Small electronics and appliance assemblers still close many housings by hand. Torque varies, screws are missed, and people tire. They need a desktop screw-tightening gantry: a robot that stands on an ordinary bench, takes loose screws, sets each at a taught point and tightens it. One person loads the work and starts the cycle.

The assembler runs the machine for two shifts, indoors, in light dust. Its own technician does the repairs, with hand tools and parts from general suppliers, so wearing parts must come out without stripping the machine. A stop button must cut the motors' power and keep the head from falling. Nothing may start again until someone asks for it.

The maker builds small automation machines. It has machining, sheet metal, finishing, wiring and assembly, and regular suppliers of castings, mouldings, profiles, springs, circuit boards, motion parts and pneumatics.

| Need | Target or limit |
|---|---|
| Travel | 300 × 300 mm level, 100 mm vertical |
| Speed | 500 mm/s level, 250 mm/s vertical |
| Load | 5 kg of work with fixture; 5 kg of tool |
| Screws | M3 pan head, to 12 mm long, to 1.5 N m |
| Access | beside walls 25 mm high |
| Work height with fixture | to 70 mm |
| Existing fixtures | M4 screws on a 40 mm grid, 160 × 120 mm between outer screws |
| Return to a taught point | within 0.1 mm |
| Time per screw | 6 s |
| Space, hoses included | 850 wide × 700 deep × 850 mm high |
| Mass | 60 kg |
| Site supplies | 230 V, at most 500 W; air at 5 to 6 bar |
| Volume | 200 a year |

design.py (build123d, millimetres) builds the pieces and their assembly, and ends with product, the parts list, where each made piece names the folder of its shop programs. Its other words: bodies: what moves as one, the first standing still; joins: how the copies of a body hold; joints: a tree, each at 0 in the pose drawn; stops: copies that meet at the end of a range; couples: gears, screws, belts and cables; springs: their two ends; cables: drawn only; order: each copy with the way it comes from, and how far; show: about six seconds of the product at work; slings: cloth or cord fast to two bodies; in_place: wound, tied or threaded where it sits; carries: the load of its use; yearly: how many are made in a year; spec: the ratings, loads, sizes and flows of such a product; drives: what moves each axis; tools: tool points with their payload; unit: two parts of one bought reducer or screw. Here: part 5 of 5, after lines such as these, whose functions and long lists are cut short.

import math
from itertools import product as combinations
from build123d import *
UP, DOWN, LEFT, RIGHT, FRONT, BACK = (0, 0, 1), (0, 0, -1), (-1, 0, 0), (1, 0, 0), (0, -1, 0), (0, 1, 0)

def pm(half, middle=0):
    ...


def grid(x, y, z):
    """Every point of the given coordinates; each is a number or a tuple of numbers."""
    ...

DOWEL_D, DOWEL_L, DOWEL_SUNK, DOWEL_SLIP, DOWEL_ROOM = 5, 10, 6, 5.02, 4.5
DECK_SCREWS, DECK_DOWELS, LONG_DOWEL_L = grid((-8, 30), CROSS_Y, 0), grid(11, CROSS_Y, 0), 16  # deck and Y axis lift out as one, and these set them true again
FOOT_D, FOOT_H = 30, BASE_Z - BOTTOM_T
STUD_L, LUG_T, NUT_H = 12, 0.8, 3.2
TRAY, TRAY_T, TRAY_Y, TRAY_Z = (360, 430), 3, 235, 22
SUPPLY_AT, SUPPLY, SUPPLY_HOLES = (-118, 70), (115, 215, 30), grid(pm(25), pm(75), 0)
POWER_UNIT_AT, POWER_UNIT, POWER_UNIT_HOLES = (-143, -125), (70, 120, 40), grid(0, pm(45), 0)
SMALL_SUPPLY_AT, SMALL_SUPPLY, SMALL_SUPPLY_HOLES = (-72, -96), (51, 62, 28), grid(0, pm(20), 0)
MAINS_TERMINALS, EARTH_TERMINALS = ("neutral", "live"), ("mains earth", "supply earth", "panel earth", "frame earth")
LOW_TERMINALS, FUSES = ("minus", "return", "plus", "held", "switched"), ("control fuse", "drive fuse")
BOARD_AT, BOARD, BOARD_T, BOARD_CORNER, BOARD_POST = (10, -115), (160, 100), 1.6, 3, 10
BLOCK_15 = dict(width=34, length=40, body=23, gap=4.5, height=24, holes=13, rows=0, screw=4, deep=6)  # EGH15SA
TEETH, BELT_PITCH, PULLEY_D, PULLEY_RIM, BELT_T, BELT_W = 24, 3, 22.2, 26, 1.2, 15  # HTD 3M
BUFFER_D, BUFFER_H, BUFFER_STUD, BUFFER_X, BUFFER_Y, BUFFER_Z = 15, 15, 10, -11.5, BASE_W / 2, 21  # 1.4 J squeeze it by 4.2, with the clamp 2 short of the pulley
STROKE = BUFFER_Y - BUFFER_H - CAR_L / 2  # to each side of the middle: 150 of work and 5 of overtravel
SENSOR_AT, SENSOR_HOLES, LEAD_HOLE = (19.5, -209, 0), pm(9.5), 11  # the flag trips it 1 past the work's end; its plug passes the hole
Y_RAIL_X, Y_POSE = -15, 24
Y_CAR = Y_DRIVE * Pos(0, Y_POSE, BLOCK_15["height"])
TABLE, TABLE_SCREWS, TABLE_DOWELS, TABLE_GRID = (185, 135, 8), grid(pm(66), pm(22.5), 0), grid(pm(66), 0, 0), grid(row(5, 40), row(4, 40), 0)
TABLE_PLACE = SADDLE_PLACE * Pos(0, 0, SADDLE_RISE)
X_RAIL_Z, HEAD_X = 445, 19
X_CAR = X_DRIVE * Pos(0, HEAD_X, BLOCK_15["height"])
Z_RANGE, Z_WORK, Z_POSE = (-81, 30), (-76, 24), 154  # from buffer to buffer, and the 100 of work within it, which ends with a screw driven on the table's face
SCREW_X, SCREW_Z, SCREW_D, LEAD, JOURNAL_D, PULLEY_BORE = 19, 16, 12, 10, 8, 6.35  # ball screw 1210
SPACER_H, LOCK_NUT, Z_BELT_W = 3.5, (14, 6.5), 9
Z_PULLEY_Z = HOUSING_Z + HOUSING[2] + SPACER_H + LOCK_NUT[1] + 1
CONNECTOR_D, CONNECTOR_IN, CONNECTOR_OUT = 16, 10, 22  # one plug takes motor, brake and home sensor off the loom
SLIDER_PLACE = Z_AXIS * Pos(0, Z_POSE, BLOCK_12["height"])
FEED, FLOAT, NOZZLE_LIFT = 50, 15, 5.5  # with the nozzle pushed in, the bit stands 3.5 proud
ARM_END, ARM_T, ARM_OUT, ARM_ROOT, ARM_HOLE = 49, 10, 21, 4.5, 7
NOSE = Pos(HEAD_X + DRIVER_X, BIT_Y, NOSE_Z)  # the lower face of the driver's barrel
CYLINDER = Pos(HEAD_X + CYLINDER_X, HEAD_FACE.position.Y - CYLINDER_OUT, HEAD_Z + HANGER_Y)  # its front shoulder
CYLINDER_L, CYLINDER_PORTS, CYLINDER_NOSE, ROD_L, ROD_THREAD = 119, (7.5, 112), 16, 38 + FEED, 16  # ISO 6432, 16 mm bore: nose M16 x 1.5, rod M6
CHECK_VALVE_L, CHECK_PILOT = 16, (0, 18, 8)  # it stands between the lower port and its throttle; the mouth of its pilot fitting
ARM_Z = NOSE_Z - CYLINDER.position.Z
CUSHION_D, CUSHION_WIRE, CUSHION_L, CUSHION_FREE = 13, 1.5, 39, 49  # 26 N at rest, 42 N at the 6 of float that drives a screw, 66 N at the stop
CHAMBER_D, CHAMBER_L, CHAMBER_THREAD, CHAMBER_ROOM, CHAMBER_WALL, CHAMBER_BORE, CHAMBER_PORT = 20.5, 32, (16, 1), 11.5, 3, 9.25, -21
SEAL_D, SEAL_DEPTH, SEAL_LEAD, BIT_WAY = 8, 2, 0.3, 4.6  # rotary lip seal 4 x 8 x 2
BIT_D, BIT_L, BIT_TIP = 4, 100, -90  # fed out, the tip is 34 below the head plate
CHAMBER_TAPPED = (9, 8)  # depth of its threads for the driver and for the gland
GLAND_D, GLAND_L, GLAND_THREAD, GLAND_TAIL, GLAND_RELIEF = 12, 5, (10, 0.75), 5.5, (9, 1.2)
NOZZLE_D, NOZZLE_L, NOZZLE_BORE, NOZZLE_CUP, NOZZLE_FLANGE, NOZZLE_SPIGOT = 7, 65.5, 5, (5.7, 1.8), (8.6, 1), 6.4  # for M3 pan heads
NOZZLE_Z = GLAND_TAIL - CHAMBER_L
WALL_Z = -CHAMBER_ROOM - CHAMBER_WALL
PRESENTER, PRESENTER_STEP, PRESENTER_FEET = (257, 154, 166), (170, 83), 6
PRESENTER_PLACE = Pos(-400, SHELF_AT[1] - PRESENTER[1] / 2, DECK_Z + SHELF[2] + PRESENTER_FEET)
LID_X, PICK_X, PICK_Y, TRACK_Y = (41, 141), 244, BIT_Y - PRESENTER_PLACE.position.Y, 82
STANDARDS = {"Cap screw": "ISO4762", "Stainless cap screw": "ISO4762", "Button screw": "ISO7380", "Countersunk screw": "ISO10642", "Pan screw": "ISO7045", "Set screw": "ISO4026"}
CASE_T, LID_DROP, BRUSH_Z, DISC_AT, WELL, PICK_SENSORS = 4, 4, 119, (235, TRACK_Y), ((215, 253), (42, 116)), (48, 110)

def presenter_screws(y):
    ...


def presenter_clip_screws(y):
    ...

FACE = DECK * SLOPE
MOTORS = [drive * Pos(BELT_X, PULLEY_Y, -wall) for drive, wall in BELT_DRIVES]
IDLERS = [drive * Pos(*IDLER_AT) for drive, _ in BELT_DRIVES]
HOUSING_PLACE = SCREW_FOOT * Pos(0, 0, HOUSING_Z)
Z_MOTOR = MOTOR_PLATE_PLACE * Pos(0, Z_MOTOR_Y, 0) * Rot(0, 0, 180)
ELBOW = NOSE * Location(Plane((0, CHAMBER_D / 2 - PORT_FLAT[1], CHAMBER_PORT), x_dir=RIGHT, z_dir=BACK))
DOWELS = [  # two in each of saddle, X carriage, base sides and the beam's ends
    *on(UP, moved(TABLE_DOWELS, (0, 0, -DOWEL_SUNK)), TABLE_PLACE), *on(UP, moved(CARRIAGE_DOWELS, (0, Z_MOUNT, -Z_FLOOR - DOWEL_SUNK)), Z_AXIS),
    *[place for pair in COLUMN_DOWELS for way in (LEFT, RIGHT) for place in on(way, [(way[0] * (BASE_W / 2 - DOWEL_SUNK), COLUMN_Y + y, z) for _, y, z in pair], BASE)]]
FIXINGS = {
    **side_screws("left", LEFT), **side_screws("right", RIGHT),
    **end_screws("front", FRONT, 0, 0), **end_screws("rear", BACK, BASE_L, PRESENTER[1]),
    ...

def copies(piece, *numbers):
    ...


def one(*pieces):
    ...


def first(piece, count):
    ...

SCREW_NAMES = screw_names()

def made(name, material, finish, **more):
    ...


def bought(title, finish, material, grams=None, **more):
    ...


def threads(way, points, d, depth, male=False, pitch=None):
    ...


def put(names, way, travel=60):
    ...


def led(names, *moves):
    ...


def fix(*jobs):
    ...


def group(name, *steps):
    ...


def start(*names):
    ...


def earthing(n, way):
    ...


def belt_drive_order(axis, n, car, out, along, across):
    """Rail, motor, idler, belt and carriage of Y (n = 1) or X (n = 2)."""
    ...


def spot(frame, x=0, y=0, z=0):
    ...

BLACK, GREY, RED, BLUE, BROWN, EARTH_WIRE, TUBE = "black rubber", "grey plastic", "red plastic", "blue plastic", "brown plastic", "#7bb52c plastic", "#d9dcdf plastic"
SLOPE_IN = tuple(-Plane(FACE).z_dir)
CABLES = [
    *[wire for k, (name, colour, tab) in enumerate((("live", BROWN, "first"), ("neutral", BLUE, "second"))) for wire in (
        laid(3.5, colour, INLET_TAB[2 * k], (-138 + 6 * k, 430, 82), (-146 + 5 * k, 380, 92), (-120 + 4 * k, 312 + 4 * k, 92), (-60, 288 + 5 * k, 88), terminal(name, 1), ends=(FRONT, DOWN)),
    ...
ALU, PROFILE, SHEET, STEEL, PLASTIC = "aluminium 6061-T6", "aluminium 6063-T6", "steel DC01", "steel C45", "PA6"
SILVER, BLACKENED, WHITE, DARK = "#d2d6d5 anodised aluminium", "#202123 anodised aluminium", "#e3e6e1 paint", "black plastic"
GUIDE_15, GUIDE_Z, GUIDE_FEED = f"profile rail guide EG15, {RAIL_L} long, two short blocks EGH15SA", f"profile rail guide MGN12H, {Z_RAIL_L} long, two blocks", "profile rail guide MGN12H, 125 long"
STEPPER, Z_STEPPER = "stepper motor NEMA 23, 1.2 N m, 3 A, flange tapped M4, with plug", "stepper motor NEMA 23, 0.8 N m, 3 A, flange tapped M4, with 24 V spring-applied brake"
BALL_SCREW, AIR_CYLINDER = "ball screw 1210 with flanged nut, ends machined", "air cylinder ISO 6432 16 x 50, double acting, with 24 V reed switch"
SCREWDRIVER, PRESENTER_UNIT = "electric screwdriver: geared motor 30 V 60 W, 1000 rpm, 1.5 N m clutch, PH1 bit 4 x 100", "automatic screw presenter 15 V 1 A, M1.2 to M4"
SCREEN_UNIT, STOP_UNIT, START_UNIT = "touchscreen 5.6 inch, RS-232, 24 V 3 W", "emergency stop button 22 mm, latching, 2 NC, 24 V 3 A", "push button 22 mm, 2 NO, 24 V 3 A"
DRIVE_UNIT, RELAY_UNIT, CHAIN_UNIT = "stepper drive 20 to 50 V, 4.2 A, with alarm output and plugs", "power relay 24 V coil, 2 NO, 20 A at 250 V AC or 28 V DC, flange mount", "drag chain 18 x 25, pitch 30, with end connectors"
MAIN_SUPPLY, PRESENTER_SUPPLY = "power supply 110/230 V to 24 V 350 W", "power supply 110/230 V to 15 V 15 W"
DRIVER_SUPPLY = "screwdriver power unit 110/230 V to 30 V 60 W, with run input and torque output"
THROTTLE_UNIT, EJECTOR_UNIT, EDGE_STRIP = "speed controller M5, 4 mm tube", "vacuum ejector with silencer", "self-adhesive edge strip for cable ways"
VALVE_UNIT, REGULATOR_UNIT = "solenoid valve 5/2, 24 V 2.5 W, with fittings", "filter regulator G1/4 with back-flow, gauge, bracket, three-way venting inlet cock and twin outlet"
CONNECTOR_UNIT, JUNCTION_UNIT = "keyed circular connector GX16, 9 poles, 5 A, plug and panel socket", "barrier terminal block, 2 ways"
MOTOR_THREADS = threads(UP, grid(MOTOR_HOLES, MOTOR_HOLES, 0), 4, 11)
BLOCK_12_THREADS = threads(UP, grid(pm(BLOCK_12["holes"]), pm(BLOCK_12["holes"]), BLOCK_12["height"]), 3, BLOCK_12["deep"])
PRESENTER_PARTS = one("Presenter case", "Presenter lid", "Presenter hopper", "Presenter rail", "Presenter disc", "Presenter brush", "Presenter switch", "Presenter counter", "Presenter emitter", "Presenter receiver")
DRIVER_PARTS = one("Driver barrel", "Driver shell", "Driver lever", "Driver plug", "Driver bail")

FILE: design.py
EJECTOR_PARTS = one("Ejector", "Ejector nozzle", "Ejector silencer") + first("Ejector fitting", 2)
CONNECTOR_PARTS, JUNCTION_PARTS = one("Head socket", "Head plug"), one("Junction block") + first("Junction link", 2)
RAIL_PARTS = first("Earth terminal", len(EARTH_TERMINALS)) + first("Terminal", len(MAINS_TERMINALS + LOW_TERMINALS)) + one("Control fuse", "Drive fuse") + first("End clamp", 2)
DOWELLED = one("Saddle", "X carriage", "Left base side", "Right base side", "Beam", "Beam")
FACE_OUT = tuple(Plane(FACE).z_dir)
MM_A_TURN = TEETH * BELT_PITCH
X_RANGE, Y_RANGE = pm(STROKE, -HEAD_X), pm(STROKE, -Y_POSE)
TO_PICK = spot(PRESENTER_PLACE, PICK_X, PICK_Y, PRESENTER_STEP[1] + 4) - spot(NOSE, 0, 0, NOZZLE_Z - NOZZLE_L)


def moving(name, *parts):
    return {name: [copy for part in parts for copy in part] + [copy for job, (_, body, _) in FIXINGS.items() if body == name for copy in SCREW_NAMES[job]]}


def joint(name, kind, parent, child, frame, axis, **more):
    return {"name": name, "type": kind, "on": parent, "moves": child, "at": list(frame.position), "axis": list(axis), **more}


def drive_screw(x, y, turns):
    """One screw: pick it up, carry it over the work, drive it into a part 10 high, lift."""
    cushion, nozzle = 6, 2
    home = spot(TABLE_PLACE, z=TABLE[2] + 10).Z - spot(NOSE, z=BIT_TIP).Z - cushion
    return [
        {"move": {"x": TO_PICK.X, "y": y, "z": 0, "feed": 0}, "seconds": 0.7},
        {"move": {"z": TO_PICK.Z, "spindle": turns - 1440}, "seconds": 0.35},
        {"move": {"z": Z_WORK[1], "feed": FEED}, "seconds": 0.35},
        {"move": {"x": x}, "seconds": 0.6},
        {"move": {"z": home + cushion + nozzle, "feed": 0}, "seconds": 0.45},
        {"move": {"z": home, "float": cushion, "nozzle": nozzle, "spindle": turns}, "seconds": 0.5, "steady": True},
        {"move": {"z": 0, "float": 0, "nozzle": 0}, "seconds": 0.35},
    ]


product = {
    "name": "Desktop screw-tightening gantry robot",
    "yearly": 200,
    "pieces": {
        **{k: v for name in ("Left base side", "Right base side", "Y channel", "Y cover", "Left column", "Right column", "Beam", "X cover", "Z channel") for k, v in made(name, PROFILE, SILVER).items()},
        **{k: v for name in ("Cross member", "Deck", "Y cap", "Saddle", "Table", "Belt clamp", "Stop block", "Column cap", "X carriage", "Z top plate", "Z foot plate", "Z cover", "Bearing housing")
           for k, v in made(name, ALU, SILVER).items()},
        **made("Bearing cap", STEEL, "blackened steel"),
        **{k: v for name in ("Z motor plate", "Z slider", "Nut bracket", "Head plate", "Driver slide", "Clamp cap", "Cylinder bracket", "Chain bracket", "Shelf") for k, v in made(name, ALU, SILVER).items()},
        **{k: v for name in ("Console", "Cheek", "Bottom panel", "Rear panel", "Motor hood", "Z motor box") for k, v in made(name, SHEET, WHITE).items()},
        **{k: v for name in ("Electrics tray", "Home flag", "Presenter clip") for k, v in made(name, SHEET, "zinc steel").items()},
        **{k: v for name in ("Idler post", "Idler spacer", "Bearing spacer", "Spring sleeve") for k, v in made(name, "stainless steel 303", "stainless steel").items()},
        **made("Belt jaw", "mild steel S235", "zinc steel"), **made("Belt tensioner", "mild steel S235", "zinc steel"),
        **made("Screen bezel", "acrylic", "#1c55b4 plastic"),
        **made("Controller board", "FR4", "green plastic"),
        **made("Vacuum chamber", ALU, BLACKENED, threads=threads(DOWN, [(0, 0, -CHAMBER_L)], GLAND_THREAD[0], CHAMBER_TAPPED[1], pitch=GLAND_THREAD[1])),
        **made("Nozzle", "alloy steel 42CrMo4", "blackened steel"),
        **made("Nozzle gland", "alloy steel 42CrMo4", "blackened steel", threads=threads(UP, [(0, 0, GLAND_TAIL)], GLAND_THREAD[0], GLAND_TAIL - GLAND_RELIEF[1], True, GLAND_THREAD[1])),
        **made("Cushion spring", "stainless steel 304", "stainless steel"), **made("Nozzle spring", "stainless steel 304", "stainless steel"),
        **{kind: {"bought": f"{STANDARDS[kind.rsplit(' ', 1)[0]]} {kind.split()[-1]}", "finish": "blackened steel" if kind.startswith(("Cap", "Set")) else "stainless steel"} for kind, _, _ in FIXINGS.values()},
        "Screen standoff": {"bought": "STANDOFF M3x8"}, "Board standoff": {"bought": f"STANDOFF M3x{BOARD_POST}"}, "Tray standoff": {"bought": f"STANDOFF M4x{TRAY_Z - FOOT_H}"},
        "Clinch nut M3": {"bought": "CLINCH M3"}, "Clinch nut M4": {"bought": "CLINCH M4"}, "Earth stud": {"bought": f"STUD M4x{STUD_L}"},
        "Nut M4": {"bought": "ISO4032 M4"}, "Rod nut": {"bought": "ISO4035 M6"}, "Gland nut": {"bought": "ISO4035 M12x1.5"},
        "Dowel": {"bought": f"ISO2338 {DOWEL_D}x{DOWEL_L}"}, "Long dowel": {"bought": f"ISO2338 {DOWEL_D}x{LONG_DOWEL_L}"}, "Cable gland": {"bought": "GLAND M12", "finish": DARK},
        "Bit seal": bought(f"rotary lip seal {BIT_D} x {SEAL_D} x {SEAL_DEPTH}, NBR on a steel case, greased", BLACK, "rubber NBR"),
        "Idler bearing inner": {"bought": "BEARING 688"}, "Idler bearing outer": {"bought": "BEARING 688"},
        "Screw bearing inner": {"bought": "BEARING 608"}, "Screw bearing outer": {"bought": "BEARING 608"},
        "Foot": bought(f"rubber foot {FOOT_D} x {FOOT_H} with M6 stud", BLACK, "rubber", 18, threads=threads(UP, [(0, 0, 10)], 6, 10, True)),
        "Buffer": bought(f"polyurethane buffer {BUFFER_D} x {BUFFER_H}, 90 Shore A, with M4 stud", BLACK, "rubber", 6, threads=threads(UP, [(0, 0, 0)], 4, BUFFER_STUD, True)),
        "Bearing nut": bought("precision lock nut M8 x 1 with brass-tipped locking screw", "blackened steel", STEEL, threads=threads(DOWN, [(0, 0, 0)], JOURNAL_D, LOCK_NUT[1], pitch=1)),
        "Beam edge strip": bought(EDGE_STRIP, DARK, PLASTIC), "Column edge strip": bought(EDGE_STRIP, DARK, PLASTIC),
        "Base grommet": bought("cable grommet 25", BLACK, "rubber"), "Column grommet": bought("cable grommet 16", BLACK, "rubber"), "Lead grommet": bought(f"slit cable grommet {LEAD_HOLE}", BLACK, "rubber"),
        "Head socket": bought(CONNECTOR_UNIT, "nickel", "zinc", 10, threads=threads(UP, [(0, 0, 0)], CONNECTOR_D, CONNECTOR_IN, True, 1)), "Head plug": bought(CONNECTOR_UNIT, DARK, PLASTIC, 15),
        "Socket nut": bought("panel nut M16 x 1", "nickel", "brass C360", threads=threads(DOWN, [(0, 0, 0)], CONNECTOR_D, 3, pitch=1)),
        "Junction block": bought(JUNCTION_UNIT, DARK, PLASTIC), "Junction link": bought(JUNCTION_UNIT, "nickel", "brass C360"),
        "Slot nut": bought("T-slot nut M5 with spring ball, for a 6 mm slot", "zinc steel", STEEL, threads=threads(UP, [(0, 0, 1.5)], 5, 5.5)),
        "Rail 15": bought(GUIDE_15, "steel", STEEL, 512),
        "Block 15": bought(GUIDE_15, "steel", STEEL, 90, threads=threads(UP, grid(pm(BLOCK_15["holes"]), BLOCK_15["rows"], BLOCK_15["height"]), 4, BLOCK_15["deep"])),
        "Z rail": bought(GUIDE_Z, "steel", STEEL, 146), "Z block": bought(GUIDE_Z, "steel", STEEL, 54, threads=BLOCK_12_THREADS),
        "Feed rail": bought(GUIDE_FEED, "steel", STEEL, 81), "Feed block": bought(GUIDE_FEED, "steel", STEEL, 54, threads=BLOCK_12_THREADS),
        "Stepper": bought(STEPPER, "black paint", STEEL, 540, threads=MOTOR_THREADS), "Stepper rotor": bought(STEPPER, "steel", STEEL, 180),
        "Z stepper": bought(Z_STEPPER, "black paint", STEEL, 720, threads=MOTOR_THREADS), "Z rotor": bought(Z_STEPPER, "steel", STEEL, 130),
        "Pulley": bought("timing pulley HTD 3M, 24 teeth, 15 wide, bore 8", "aluminium", ALU, threads=threads(FRONT, [(0, -10, (BELT_W + 3) / 2)], 4, 6)),
        "Z pulley": bought("timing pulley HTD 3M, 24 teeth, 9 wide, bore 6.35", "aluminium", ALU, threads=threads(FRONT, [(0, -10, (Z_BELT_W + 3) / 2)], 4, 6.8)),
        "Idler": bought("toothed idler HTD 3M, 24 teeth, 15 wide, bore 16", "aluminium", ALU),
        "Belt": bought("timing belt HTD 825-3M-15", BLACK, "rubber", 32), "Z belt": bought("timing belt HTD 192-3M-9", BLACK, "rubber", 5),
        "Ball screw": bought(BALL_SCREW, "steel", STEEL, 210, threads=threads(UP, [(0, 0, Z_PULLEY_Z - 1)], JOURNAL_D, 8.5, True, 1)), "Ball nut": bought(BALL_SCREW, "steel", STEEL, 130),
        "Home sensor": bought("slotted photo sensor 24 V NPN, 5 mm slot", DARK, PLASTIC, 4),
        "Drag chain": bought(CHAIN_UNIT, "#2c2f30 plastic", PLASTIC, 300), "Chain end": bought(CHAIN_UNIT, "#2c2f30 plastic", PLASTIC, 12),
        "Driver barrel": bought(SCREWDRIVER, "steel", STEEL, 260, threads=threads(UP, [(0, 0, 0)], CHAMBER_THREAD[0], 7, True, CHAMBER_THREAD[1])),
        "Driver shell": bought(SCREWDRIVER, "#f2502c plastic", "ABS", 240), "Driver lever": bought(SCREWDRIVER, "#2c2c2e plastic", "ABS", 5),
        "Driver plug": bought(SCREWDRIVER, "nickel", STEEL, 10), "Driver bail": bought(SCREWDRIVER, "blackened steel", STEEL, 2), "Driver chuck": bought(SCREWDRIVER, "steel", STEEL, 45),
        "Bit": bought(SCREWDRIVER, "steel", "tool steel O1"),
        "Cylinder": bought(AIR_CYLINDER, "stainless steel", "stainless steel 304", 75, threads=threads(UP, [(0, 0, 0)], 16, CYLINDER_NOSE, True, 1.5) + threads(FRONT, grid(0, -10, CYLINDER_PORTS), 5, 5)),
        "Piston rod": bought(AIR_CYLINDER, "chrome", STEEL, 35, threads=threads(DOWN, [(0, 0, -ROD_L)], 6, ROD_THREAD, True)),
        "Cylinder nut": bought("nose nut M16 x 1.5", "nickel", STEEL, threads=threads(DOWN, [(0, 0, 0)], 16, 6, pitch=1.5)),
        "Check valve": bought("pilot-operated check valve M5 with hand release, 4 mm pilot tube and tee", "nickel", "brass C360", 20,
                              threads=threads(UP, [(0, 0, 0)], 5, 4, True) + threads(UP, [(0, 0, CHECK_VALVE_L)], 5, 5)),
        "Throttle": bought(THROTTLE_UNIT, "nickel", "brass C360", 8, threads=threads(UP, [(0, 0, 0)], 5, 4, True)),
        "Throttle banjo": bought(THROTTLE_UNIT, DARK, PLASTIC), "Throttle collar": bought(THROTTLE_UNIT, "#2d4fa8 plastic", PLASTIC),
        "Reed switch": bought(AIR_CYLINDER, "stainless steel", "stainless steel 304", 8),
        "Vacuum elbow": bought("push-in elbow M5, 4 mm tube", DARK, PLASTIC, 4, threads=threads(UP, [(0, 0, 0)], 5, 4, True)),
        "Vacuum filter": bought("vacuum filter M5, 4 mm tube", "#e8e9e2 plastic", PLASTIC, 12, threads=threads(UP, [(0, 0, 0)], 5, 4, True)),
        "Ejector": bought(EJECTOR_UNIT, "#e8e9e2 plastic", PLASTIC, 40, threads=threads(UP, [(0, 0, 19)], 5, 5)), "Ejector nozzle": bought(EJECTOR_UNIT, "#cfc9a6 brass", "brass C360", 15),
        "Ejector silencer": bought(EJECTOR_UNIT, DARK, PLASTIC), "Ejector fitting": bought(EJECTOR_UNIT, DARK, PLASTIC),
        "Valve": bought(VALVE_UNIT, "#e6e5da paint", ALU, 70), "Valve coil": bought(VALVE_UNIT, DARK, PLASTIC, 60), "Valve collar": bought(VALVE_UNIT, "#2d4fa8 plastic", PLASTIC),
        "Valve plug": bought("blanking plug for a 4 mm push-in fitting", DARK, PLASTIC),
        "Vacuum switch": bought("vacuum switch 24 V NPN, 0 to -100 kPa", DARK, PLASTIC, 45),
        "Regulator": bought(REGULATOR_UNIT, "black paint", ALU, 260), "Regulator ring": bought(REGULATOR_UNIT, "#d0464c plastic", PLASTIC), "Filter bowl": bought(REGULATOR_UNIT, "clear", "PC"),
        "Gauge": bought(REGULATOR_UNIT, "black paint", STEEL, 55), "Inlet collar": bought(REGULATOR_UNIT, "#2d4fa8 plastic", PLASTIC), "Inlet bolt": bought(REGULATOR_UNIT, "#cfc9a6 brass", "brass C360"),
        "Presenter case": bought(PRESENTER_UNIT, "#e9ecdf paint", SHEET, 2300, threads=[t for way, y in ((FRONT, 0), (BACK, PRESENTER[1])) for t in threads(way, presenter_screws(y) + presenter_clip_screws(y), 3, CASE_T)]),
        "Presenter lid": bought(PRESENTER_UNIT, "#62575a plastic", "acrylic", 55), "Presenter hopper": bought(PRESENTER_UNIT, "stainless steel", "stainless steel 304", 900),
        "Presenter rail": bought(PRESENTER_UNIT, "#85826f steel", STEEL, 470), "Presenter disc": bought(PRESENTER_UNIT, "#5c5a55 steel", STEEL, 25),
        "Presenter brush": bought(PRESENTER_UNIT, DARK, PLASTIC, 10),
        "Presenter emitter": bought(PRESENTER_UNIT, "#2d4680 plastic", PLASTIC), "Presenter receiver": bought(PRESENTER_UNIT, "#2d4680 plastic", PLASTIC),
        "Presenter switch": bought(PRESENTER_UNIT, DARK, PLASTIC), "Presenter counter": bought(PRESENTER_UNIT, "#2b3b4a plastic", PLASTIC),
        "Screen glass": bought(SCREEN_UNIT, "#6c7078 plastic", "glass", 200), "Screen board": bought(SCREEN_UNIT, "green plastic", "FR4", 90),
        "Stop button": bought(STOP_UNIT, "#d5d8d4 plastic", PLASTIC, 40, threads=threads(UP, [(0, 0, 0)], 22, 16, True, 1)), "Stop mushroom": bought(STOP_UNIT, "#d8373f plastic", PLASTIC, 10),
        "Start button": bought(START_UNIT, "#d5d8d4 plastic", PLASTIC, 30, threads=threads(UP, [(0, 0, 0)], 22, 16, True, 1)), "Start cap": bought(START_UNIT, "#1f7d62 plastic", PLASTIC, 3),
        "Button nut": bought("panel nut M22 x 1", "nickel", "brass C360", threads=threads(DOWN, [(0, 0, 0)], 22, 4, pitch=1)),
        "Mains inlet": bought("IEC C14 inlet 250 V with switch, 6.3 A slow fuse and filter", DARK, PLASTIC, 90), "Fan": bought("fan 60 x 15, 24 V 2 W", DARK, PLASTIC, 45),
        "Earth lug": bought("ring terminal M4", "tin", "copper"),
        "Main supply": bought(MAIN_SUPPLY, "aluminium", ALU, 730, threads=threads(DOWN, SUPPLY_HOLES, 4, 6)),
        "Driver power unit": bought(DRIVER_SUPPLY, "black paint", SHEET, 430, threads=threads(DOWN, POWER_UNIT_HOLES, 4, 6)),
        "Presenter supply": bought(PRESENTER_SUPPLY, "aluminium", ALU, 120, threads=threads(DOWN, SMALL_SUPPLY_HOLES, 3, 6)),
        "Main supply strip": bought(MAIN_SUPPLY, DARK, PLASTIC), "Power unit strip": bought(DRIVER_SUPPLY, DARK, PLASTIC), "Presenter supply strip": bought(PRESENTER_SUPPLY, DARK, PLASTIC),
        "Stepper drive": bought(DRIVE_UNIT, "black paint", ALU, 270), "Drive plug": bought(DRIVE_UNIT, "#3da35a plastic", PLASTIC, 10),
        "DIN rail": bought("DIN rail 35 x 7.5", "zinc steel", SHEET), "Terminal": bought("DIN rail terminal 6 mm2, 41 A", GREY, PLASTIC, 14),
        "Earth terminal": bought("DIN rail earth terminal 6 mm2, bonded to the rail", EARTH_WIRE, PLASTIC, 22), "Stop relay": bought(RELAY_UNIT, DARK, PLASTIC, 90),
        "Control fuse": bought("DIN rail fuse terminal with 5 x 20 fuse, 3.15 A", DARK, PLASTIC, 18), "Drive fuse": bought("DIN rail fuse terminal with 5 x 20 slow fuse, 10 A", DARK, PLASTIC, 18),
        "End clamp": bought("DIN rail end clamp", GREY, PLASTIC, 8),
    },
    "bodies": {
        "frame": one("Deck"),
        **moving("table", one("Saddle", "Table", "Belt clamp", "Belt jaw", "Home flag"), first("Block 15", 2), first("Dowel", 2)),
        **moving("y rotor", one("Stepper rotor", "Pulley")),
        **moving("y idler", one("Idler"), first("Idler bearing outer", 2)),
        **moving("x rotor", ["Stepper rotor-2", "Pulley-2"]),
        **moving("x idler", ["Idler-2"], copies("Idler bearing outer", 3, 4)),
        **moving("carriage", one("X carriage", "Chain bracket", "Z channel", "Z top plate", "Z foot plate", "Z cover", "Z rail", "Bearing housing", "Bearing cap", "Z motor plate", "Z stepper", "Z belt", "Z motor box", "Socket nut", "Vacuum filter"),
                 ["Stop block-3", "Belt clamp-2", "Belt jaw-2", "Home flag-2", "Chain end-2", "Home sensor-3", "Lead grommet-3"], copies("Block 15", 3, 4), copies("Dowel", 3, 4), copies("Buffer", 5, 6), first("Screw bearing outer", 3),
                 EJECTOR_PARTS, CONNECTOR_PARTS, JUNCTION_PARTS),
        **moving("z screw", one("Ball screw", "Bearing spacer", "Bearing nut", "Z pulley"), first("Screw bearing inner", 3)),
        **moving("z rotor", ["Z rotor-1", "Z pulley-2"]),
        **moving("head", one("Z slider", "Ball nut", "Nut bracket", "Head plate", "Feed rail", "Cylinder bracket", "Cylinder", "Cylinder nut", "Reed switch", "Check valve"), ["Home flag-3"], first("Z block", 2),
                 first("Throttle", 2), first("Throttle banjo", 2), first("Throttle collar", 2)),
        **moving("rod", one("Piston rod", "Rod nut", "Spring sleeve", "Cushion spring")),
        **moving("driver", one("Feed block", "Driver slide", "Clamp cap", "Vacuum chamber", "Bit seal", "Nozzle spring", "Nozzle gland", "Vacuum elbow"), DRIVER_PARTS),
        **moving("spindle", one("Driver chuck", "Bit")),
        **moving("nozzle", one("Nozzle")),
    },
    "joins": [
        ["Screen bezel-1", "Console-1", "glue"], ["Beam edge strip-1", "Beam-1", "glue"], ["Column edge strip-1", "Right column-1", "glue"],
        *[[copy, panel, "press"] for copy, panel in zip(first("Earth stud", 3), one("Rear panel", "Console", "Bottom panel"))],
        *[[copy, "Console-1", "press"] for copy in first("Screen standoff", 4) + first("Clinch nut M3", 4)],
        *[[copy, "Rear panel-1", "press"] for copy in copies("Clinch nut M3", 5, 6)],
        *[[copy, "Bottom panel-1", "press"] for copy in first("Tray standoff", 4)],
        *[[copy, "Electrics tray-1", "press"] for copy in first("Board standoff", 4) + first("Clinch nut M4", 4)],
        *[[copy, "DIN rail-1", "snap"] for copy in RAIL_PARTS],
        # dowels are m6 in H7, and the seal's rubber coat is 0.2 over its bore; they are drawn at their nominal sizes
        *[[f"Dowel-{k + 1}", DOWELLED[k // 2], "press"] for k in range(len(DOWELS))], *[[f"Long dowel-{n}", f"Cross member-{n}", "press"] for n in (1, 2)],
        ["Bit seal-1", "Vacuum chamber-1", "press"],
        *[[f"Idler bearing outer-{n}", f"Idler-{(n + 1) // 2}", "press"] for n in range(1, 5)],
        ["Screw bearing inner-3", "Ball screw-1", "press"],  # the journal is sold ground to k5, and drawn at its nominal size
        # grommets snap in by their lips, and the plug is held by the fitting's collet
        ["Valve plug-1", "Valve collar-1", "press"],
        ["Base grommet-1", "Right base side-1", "press"], ["Column grommet-1", "Right column-1", "press"],
        *[[copy, wall, "press"] for copy, wall in zip(first("Lead grommet", 3), one("Deck", "Beam", "Z channel"))],
        ["Driver barrel-1", "Clamp cap-1", "clamp"],
        *[[*one(f"Presenter {a}", f"Presenter {b}"), how] for a, b, how in (
            ("hopper", "case", "weld"), ("rail", "case", "weld"), ("disc", "rail", "press"), ("brush", "case", "press"), ("counter", "case", "glue"),
            ("switch", "case", "glue"), ("emitter", "rail", "glue"), ("receiver", "rail", "glue"))],
        ["Presenter lid-1", "Presenter case-1", "rests"],
        *[[f"Throttle banjo-{n}", f"Throttle-{n}", "press"] for n in (1, 2)],
    ],
    "joints": [
        joint("y", "slide", "frame", "table", Y_CAR, BACK, range=list(Y_RANGE)),
        joint("x", "slide", "frame", "carriage", X_CAR, RIGHT, range=list(X_RANGE)),
        joint("z", "slide", "carriage", "head", SLIDER_PLACE, UP, range=list(Z_RANGE)),
        joint("feed", "slide", "head", "rod", CYLINDER, UP, range=[0, FEED]),
        joint("float", "slide", "rod", "driver", CYLINDER * Pos(0, 0, ARM_Z), UP, range=[0, FLOAT]),
        joint("spindle", "hinge", "driver", "spindle", NOSE, DOWN),
        joint("nozzle", "slide", "driver", "nozzle", NOSE * Pos(0, 0, NOZZLE_Z), UP, range=[0, NOZZLE_LIFT]),
        joint("y motor", "hinge", "frame", "y rotor", MOTORS[0], DOWN), joint("y idler", "hinge", "frame", "y idler", IDLERS[0], DOWN),
        joint("x motor", "hinge", "frame", "x rotor", MOTORS[1], BACK), joint("x idler", "hinge", "frame", "x idler", IDLERS[1], BACK),
        joint("z screw", "hinge", "carriage", "z screw", HOUSING_PLACE, DOWN), joint("z motor", "hinge", "carriage", "z rotor", Z_MOTOR, DOWN),
    ],
    "stops": [
        {"joint": "y", "at": Y_RANGE[0], "between": ["Saddle-1", "Buffer-1"]}, {"joint": "y", "at": Y_RANGE[1], "between": ["Saddle-1", "Buffer-2"]},
        {"joint": "x", "at": X_RANGE[0], "between": ["X carriage-1", "Buffer-3"]}, {"joint": "x", "at": X_RANGE[1], "between": ["X carriage-1", "Buffer-4"]},
        {"joint": "z", "at": Z_RANGE[0], "between": ["Z slider-1", "Buffer-5"]}, {"joint": "z", "at": Z_RANGE[1], "between": ["Z slider-1", "Buffer-6"]},
        {"joint": "feed", "at": 0, "between": one("Piston rod", "Cylinder")}, {"joint": "feed", "at": FEED, "between": one("Piston rod", "Cylinder")},
        {"joint": "float", "at": 0, "between": ["Driver slide-1", *SCREW_NAMES["float bolt"]]}, {"joint": "float", "at": FLOAT, "between": one("Driver slide", "Spring sleeve")},
        {"joint": "nozzle", "at": 0, "between": one("Nozzle", "Nozzle gland")}, {"joint": "nozzle", "at": NOZZLE_LIFT, "between": one("Nozzle", "Vacuum chamber")},
    ],
    "couples": [
        # the clamp is no wheel: it grips the belt's straight run, and moves 72 mm for a turn of the pulley
        *[couple for axis, n in (("y", 1), ("x", 2)) for couple in (
            {"follows": f"{axis} motor", "drive": axis, "ratio": 360 / MM_A_TURN, "between": [f"Pulley-{n}", f"Belt clamp-{n}"], "belt": f"Belt-{n}"},
            {"follows": f"{axis} idler", "drive": f"{axis} motor", "between": [f"Idler-{n}", f"Pulley-{n}"], "belt": f"Belt-{n}"})],
        {"follows": "z screw", "drive": "z", "ratio": 360 / LEAD, "between": one("Ball screw", "Ball nut"), "unit": True},
        {"follows": "z motor", "drive": "z screw", "between": ["Z pulley-2", "Z pulley-1"], "belt": "Z belt-1"},
    ],
    "springs": [
        {"copy": "Cushion spring-1", "from": ["driver", list(spot(CYLINDER, z=ARM_Z + ARM_T))], "to": ["rod", list(spot(CYLINDER, z=ARM_Z + ARM_T + CUSHION_L))]},
        {"copy": "Nozzle spring-1", "from": ["nozzle", list(spot(NOSE, z=NOZZLE_Z + NOZZLE_FLANGE[1]))], "to": ["driver", list(spot(NOSE, z=WALL_Z))]},
    ],
    "slings": [["Drag chain-1", "frame", "carriage"]],
    "drives": [
        # 0.8 N m at speed and 1.2 N m holding, on a pitch radius of 11.5 mm
        {"joint": "y", "by": one("Stepper", "Stepper rotor"), "rated": 70, "peak": 105, "speed": 500},
        {"joint": "x", "by": ["Stepper-2", "Stepper rotor-2"], "rated": 70, "peak": 105, "speed": 500},
        # 0.27 N m at 1500 rpm and 0.8 N m holding, on a lead of 10 mm at 90%
        {"joint": "z", "by": one("Z stepper", "Z rotor"), "rated": 150, "peak": 450, "speed": 250, "brake": True},
        # 5 and 6 bar on the rod's side of a 16 mm piston
        {"joint": "feed", "by": one("Cylinder", "Piston rod"), "rated": 86, "peak": 103, "speed": 200},
        {"joint": "spindle", "by": one("Driver barrel", "Driver chuck"), "rated": 0.5, "peak": 1.5, "speed": 6000},
    ],
    "tools": [
        {"on": "Head plate-1", "at": list(spot(NOSE, z=BIT_TIP)), "payload_kg": 5},
        {"on": "Table-1", "at": list(spot(TABLE_PLACE, z=TABLE[2])), "payload_kg": 5},
    ],
    "carries": [{"on": one("Table"), "newtons": 120}],  # 5 kg of work and the driver's thrust
    "cables": CABLES,
    "order": [
        start("Left base side-1"), put(first("Cross member", 2), RIGHT), *fix("left side"), put(one("Right base side"), RIGHT), *fix("right side"),
        put(first("Long dowel", 2), UP, 20), put(copies("Dowel", 5, 6), LEFT, 20), put(copies("Dowel", 7, 8), RIGHT, 20), put(["Slot nut-1"], FRONT, 200), put(["Slot nut-3"], FRONT, 200), put(["Slot nut-2"], BACK, 180),
        put(one("Left column"), LEFT), *fix("left column"),
        group("beam", start("Beam-1"), put(copies("Dowel", 9, 10), LEFT, 20), put(copies("Dowel", 11, 12), RIGHT, 20), *belt_drive_order("x", 2, "X carriage-1", FRONT, RIGHT, DOWN), put(one("Beam edge strip"), UP, 20)),
        led(["@beam"], (20, 0, 0), (0, 0, 150)), *fix("left beam", "jack"),
        group("right column", start("Right column-1"), put(one("Column edge strip"), LEFT, 20)), put(["@right column"], RIGHT), *fix("right column", "right beam"),
        put(["Buffer-3"], RIGHT, 15), put(["Buffer-4"], LEFT, 15), put(one("Base grommet"), LEFT, 30), put(one("Column grommet"), RIGHT, 30),
        put(first("Column cap", 2), UP), *fix("column caps"), put(one("Motor hood"), BACK), *fix("hood"), put(one("X cover"), FRONT), *fix("x cover"),

        group("tray", start("Electrics tray-1"), put(first("Board standoff", 4) + first("Clinch nut M4", 4), DOWN, 20),
              put(one("Main supply", "Main supply strip"), UP), put(one("Driver power unit", "Power unit strip"), UP), put(one("Presenter supply", "Presenter supply strip"), UP), *fix("supplies", "small supply"),
              *[put([f"Stepper drive-{n}", *copies("Drive plug", 2 * n - 1, 2 * n)], UP) for n in (1, 2, 3)], *fix("drives"),
              put(one("DIN rail"), UP), *fix("din rail"), *[put([copy], UP) for copy in RAIL_PARTS],
              put(first("Stop relay", 2), UP), *fix("relays"), put(one("Controller board"), UP), *fix("board")),
        group("floor", start("Bottom panel-1"), put(first("Tray standoff", 4) + ["Earth stud-3"], DOWN, 20), *earthing(3, UP), put(["@tray"], UP), *fix("tray")),
        put(["@floor"], DOWN, 100), *fix("bottom"), put(first("Foot", 4), DOWN, 20), put(["Earth lug-5"], BACK, 20), *fix("frame earth"),
        group("console", start("Console-1"), put(first("Screen standoff", 4), FACE_OUT, 20), put(copies("Clinch nut M3", 1, 2), LEFT, 10), put(copies("Clinch nut M3", 3, 4), RIGHT, 10), put(["Earth stud-2"], DOWN, 20), *earthing(2, UP),
              led(one("Screen glass", "Screen board"), Vector(SLOPE_IN) * 10, (0, 100, 0)), *fix("screen"), put(one("Screen bezel"), FACE_OUT, 20),
              put(one("Stop button", "Stop mushroom"), FACE_OUT), put(one("Start button", "Start cap"), FACE_OUT), put(first("Button nut", 2), SLOPE_IN, 45)),
        put(["@console"], FRONT, 100), put(["Cheek-1"], LEFT), *fix("left cheek", "left ear"), put(["Cheek-2"], RIGHT), *fix("right cheek", "right ear"),
        group("rear", start("Rear panel-1"), put(copies("Clinch nut M3", 5, 6), FRONT, 10), put(one("Earth stud"), BACK, 20), *earthing(1, FRONT), *earthing(4, FRONT),
              put(one("Mains inlet"), BACK), *fix("inlet"), put(one("Fan"), FRONT), *fix("fan"), put(copies("Nut M4", 5, 6, 7, 8), FRONT, 20), put(one("Cable gland"), BACK, 20), put(one("Gland nut"), FRONT, 20)),
        put(["@rear"], BACK, 80), *fix("rear panel"),
        *[put([f"Valve-{n}", f"Valve coil-{n}", *copies("Valve collar", 2 * n - 1, 2 * n)], RIGHT) for n in (1, 2)], *fix("valves"), put(one("Valve plug"), FRONT, 15), put(one("Vacuum switch"), RIGHT), *fix("vacuum switch"),
        put(one("Regulator", "Regulator ring", "Filter bowl", "Gauge", "Inlet collar", "Inlet bolt"), RIGHT), *fix("regulator"),

        # the base is wired now, open from above, and its loom drawn up the right column
        group("deck", start("Deck-1"), put(one("Y channel"), UP), *belt_drive_order("y", 1, "Saddle-1", UP, BACK, RIGHT),
              put(["Stop block-1", "Stop block-2"], UP), *fix("y stops"), put(["Buffer-1"], BACK, 15), put(["Buffer-2"], FRONT, 15), put(["Earth lug-6"], DOWN, 20), *fix("deck earth")),
        led(["@deck"], (0, 0, 70), (0, -620, 0)), *fix("deck"),
        put(one("Y cover"), UP), put(["Y cap-1"], FRONT), *fix("front cap", "front cover"), put(["Y cap-2"], BACK), *fix("rear cap", "rear cover"), put(one("Table"), UP), *fix("table"),

        group("ball screw", start("Ball screw-1", "Ball nut-1"), put(one("Nut bracket"), DOWN, 150), *fix("ball nut"),
              group("fixed end", start("Bearing housing-1"), *[put([f"Screw bearing inner-{n}", f"Screw bearing outer-{n}"], UP, 30) for n in (1, 2)], put(one("Bearing cap"), UP), *fix("bearing cap")),
              put(["@fixed end"], UP), put(one("Bearing spacer"), UP, 30), put(one("Bearing nut"), UP, 30), put(["Screw bearing inner-3", "Screw bearing outer-3"], DOWN, 20)),
        group("z drive", start("Z channel-1"), put(one("Z motor plate"), BACK), *fix("z motor plate"), put(["Lead grommet-3"], BACK, 12), put(["Home sensor-3"], FRONT), *fix("z sensor"),
              put(["@ball screw"], FRONT), *fix("housing"), put(one("Z foot plate"), DOWN), *fix("foot plate"), put(one("Z stepper", "Z rotor"), DOWN), *fix("z motor"),
              put(first("Z pulley", 2), UP, 30), *fix("screw pulley", "z pulley"), {"put": one("Z belt"), "in_place": "wound"}),  # endless: it goes on with its pulleys
        put(["@z drive"], FRONT, 140), *fix("z channel"), put(one("Z rail"), FRONT), *fix("z rail"),
        put(["Z block-1"], UP, 200), put(["Z block-2"], UP, 150), put(["Stop block-3"], FRONT), *fix("z stop"), put(["Buffer-5"], UP, 15), put(["Buffer-6"], DOWN, 15),
        group("slider", start("Z slider-1"), put(["Home flag-3"], BACK), *fix("z flag")), put(["@slider"], FRONT), *fix("z blocks", "nut bracket"),
        group("box", start("Z motor box-1"), put(CONNECTOR_PARTS, RIGHT, 30), put(one("Socket nut"), LEFT, 20)),
        put(["@box"], BACK, 80), *fix("left box", "right box"), put(one("Z top plate"), UP), *fix("top plate"), put(one("Z cover"), FRONT), *fix("z cover"),
        put(one("Chain bracket"), UP), *fix("chain bracket"), put(["Chain end-1"], UP), *fix("chain foot"), put(["Chain end-2"], UP), *fix("chain head"), put(one("Drag chain"), BACK),
        put(EJECTOR_PARTS, UP), *fix("ejector"), put(one("Vacuum filter"), UP, 30), put(JUNCTION_PARTS, UP, 30), *fix("junction"),

        put(one("Head plate"), FRONT), *fix("head plate", "head plate foot"), put(one("Feed rail"), FRONT), *fix("feed rail", "feed stop"), put(one("Feed block"), UP, 130),
        put(one("Driver slide"), FRONT), *fix("slide"),
        group("cylinder", start("Cylinder-1", "Piston rod-1", "Reed switch-1"), put(one("Cylinder bracket"), DOWN, 110), put(one("Cylinder nut"), DOWN, 100),
              put(one("Check valve"), FRONT, 30),
              *[put([f"Throttle-{n}", f"Throttle banjo-{n}", f"Throttle collar-{n}"], FRONT, 30) for n in (1, 2)],
              put(one("Rod nut"), DOWN, 30), put(one("Spring sleeve"), DOWN, 30), put(one("Cushion spring"), DOWN, 50)),
        put(["@cylinder"], FRONT), *fix("cylinder bracket", "float bolt"),
        group("nose", start("Vacuum chamber-1"), put(one("Bit seal"), UP, 30), put(one("Nozzle spring"), DOWN, 30), put(one("Nozzle"), DOWN, 30),
              put(one("Nozzle gland"), DOWN, 80), put(one("Vacuum elbow"), BACK, 20)),
        group("screwdriver", start(*DRIVER_PARTS, "Driver chuck-1", "Bit-1"), put(["@nose"], DOWN, 100)),
        put(["@screwdriver"], FRONT, 80), put(one("Clamp cap"), FRONT), *fix("clamp cap"),

        group("presenter", start(*PRESENTER_PARTS), *fix("front case", "rear case"), put(copies("Presenter clip", 1, 3), FRONT), *fix("front clips"), put(copies("Presenter clip", 2, 4), BACK), *fix("rear clips")),
        group("shelf", start("Shelf-1"), put(["@presenter"], UP), *fix("clip feet")), *fix("shelf stop"), led(["@shelf"], (0, 0, 2), (-300, 0, 0)), *fix("shelf"),
    ],
    "show": [*drive_screw(33, 36, 1800), *drive_screw(-47, -84, 3600), {"move": {"x": 0, "y": -150}, "seconds": 0.5}],
    "spec": {
        "grams": 50000, "volts": 230, "watts": 500,
        "flows": [{"of": "air", "bar": 0.8, "in": list(spot(NOSE, z=NOZZLE_Z - NOZZLE_L + 1)), "out": list(spot(ELBOW, 11, 0, 10.5))}],  # 0.8 bar below the room's air, which holds the screw
        "loads": [{"on": "Table-1", "newtons": 120, "way": list(DOWN), "at": list(spot(TABLE_PLACE, z=TABLE[2]))}, {"on": "Driver barrel-1", "newtons": 70, "way": list(UP), "at": list(spot(NOSE))}],
    },
}
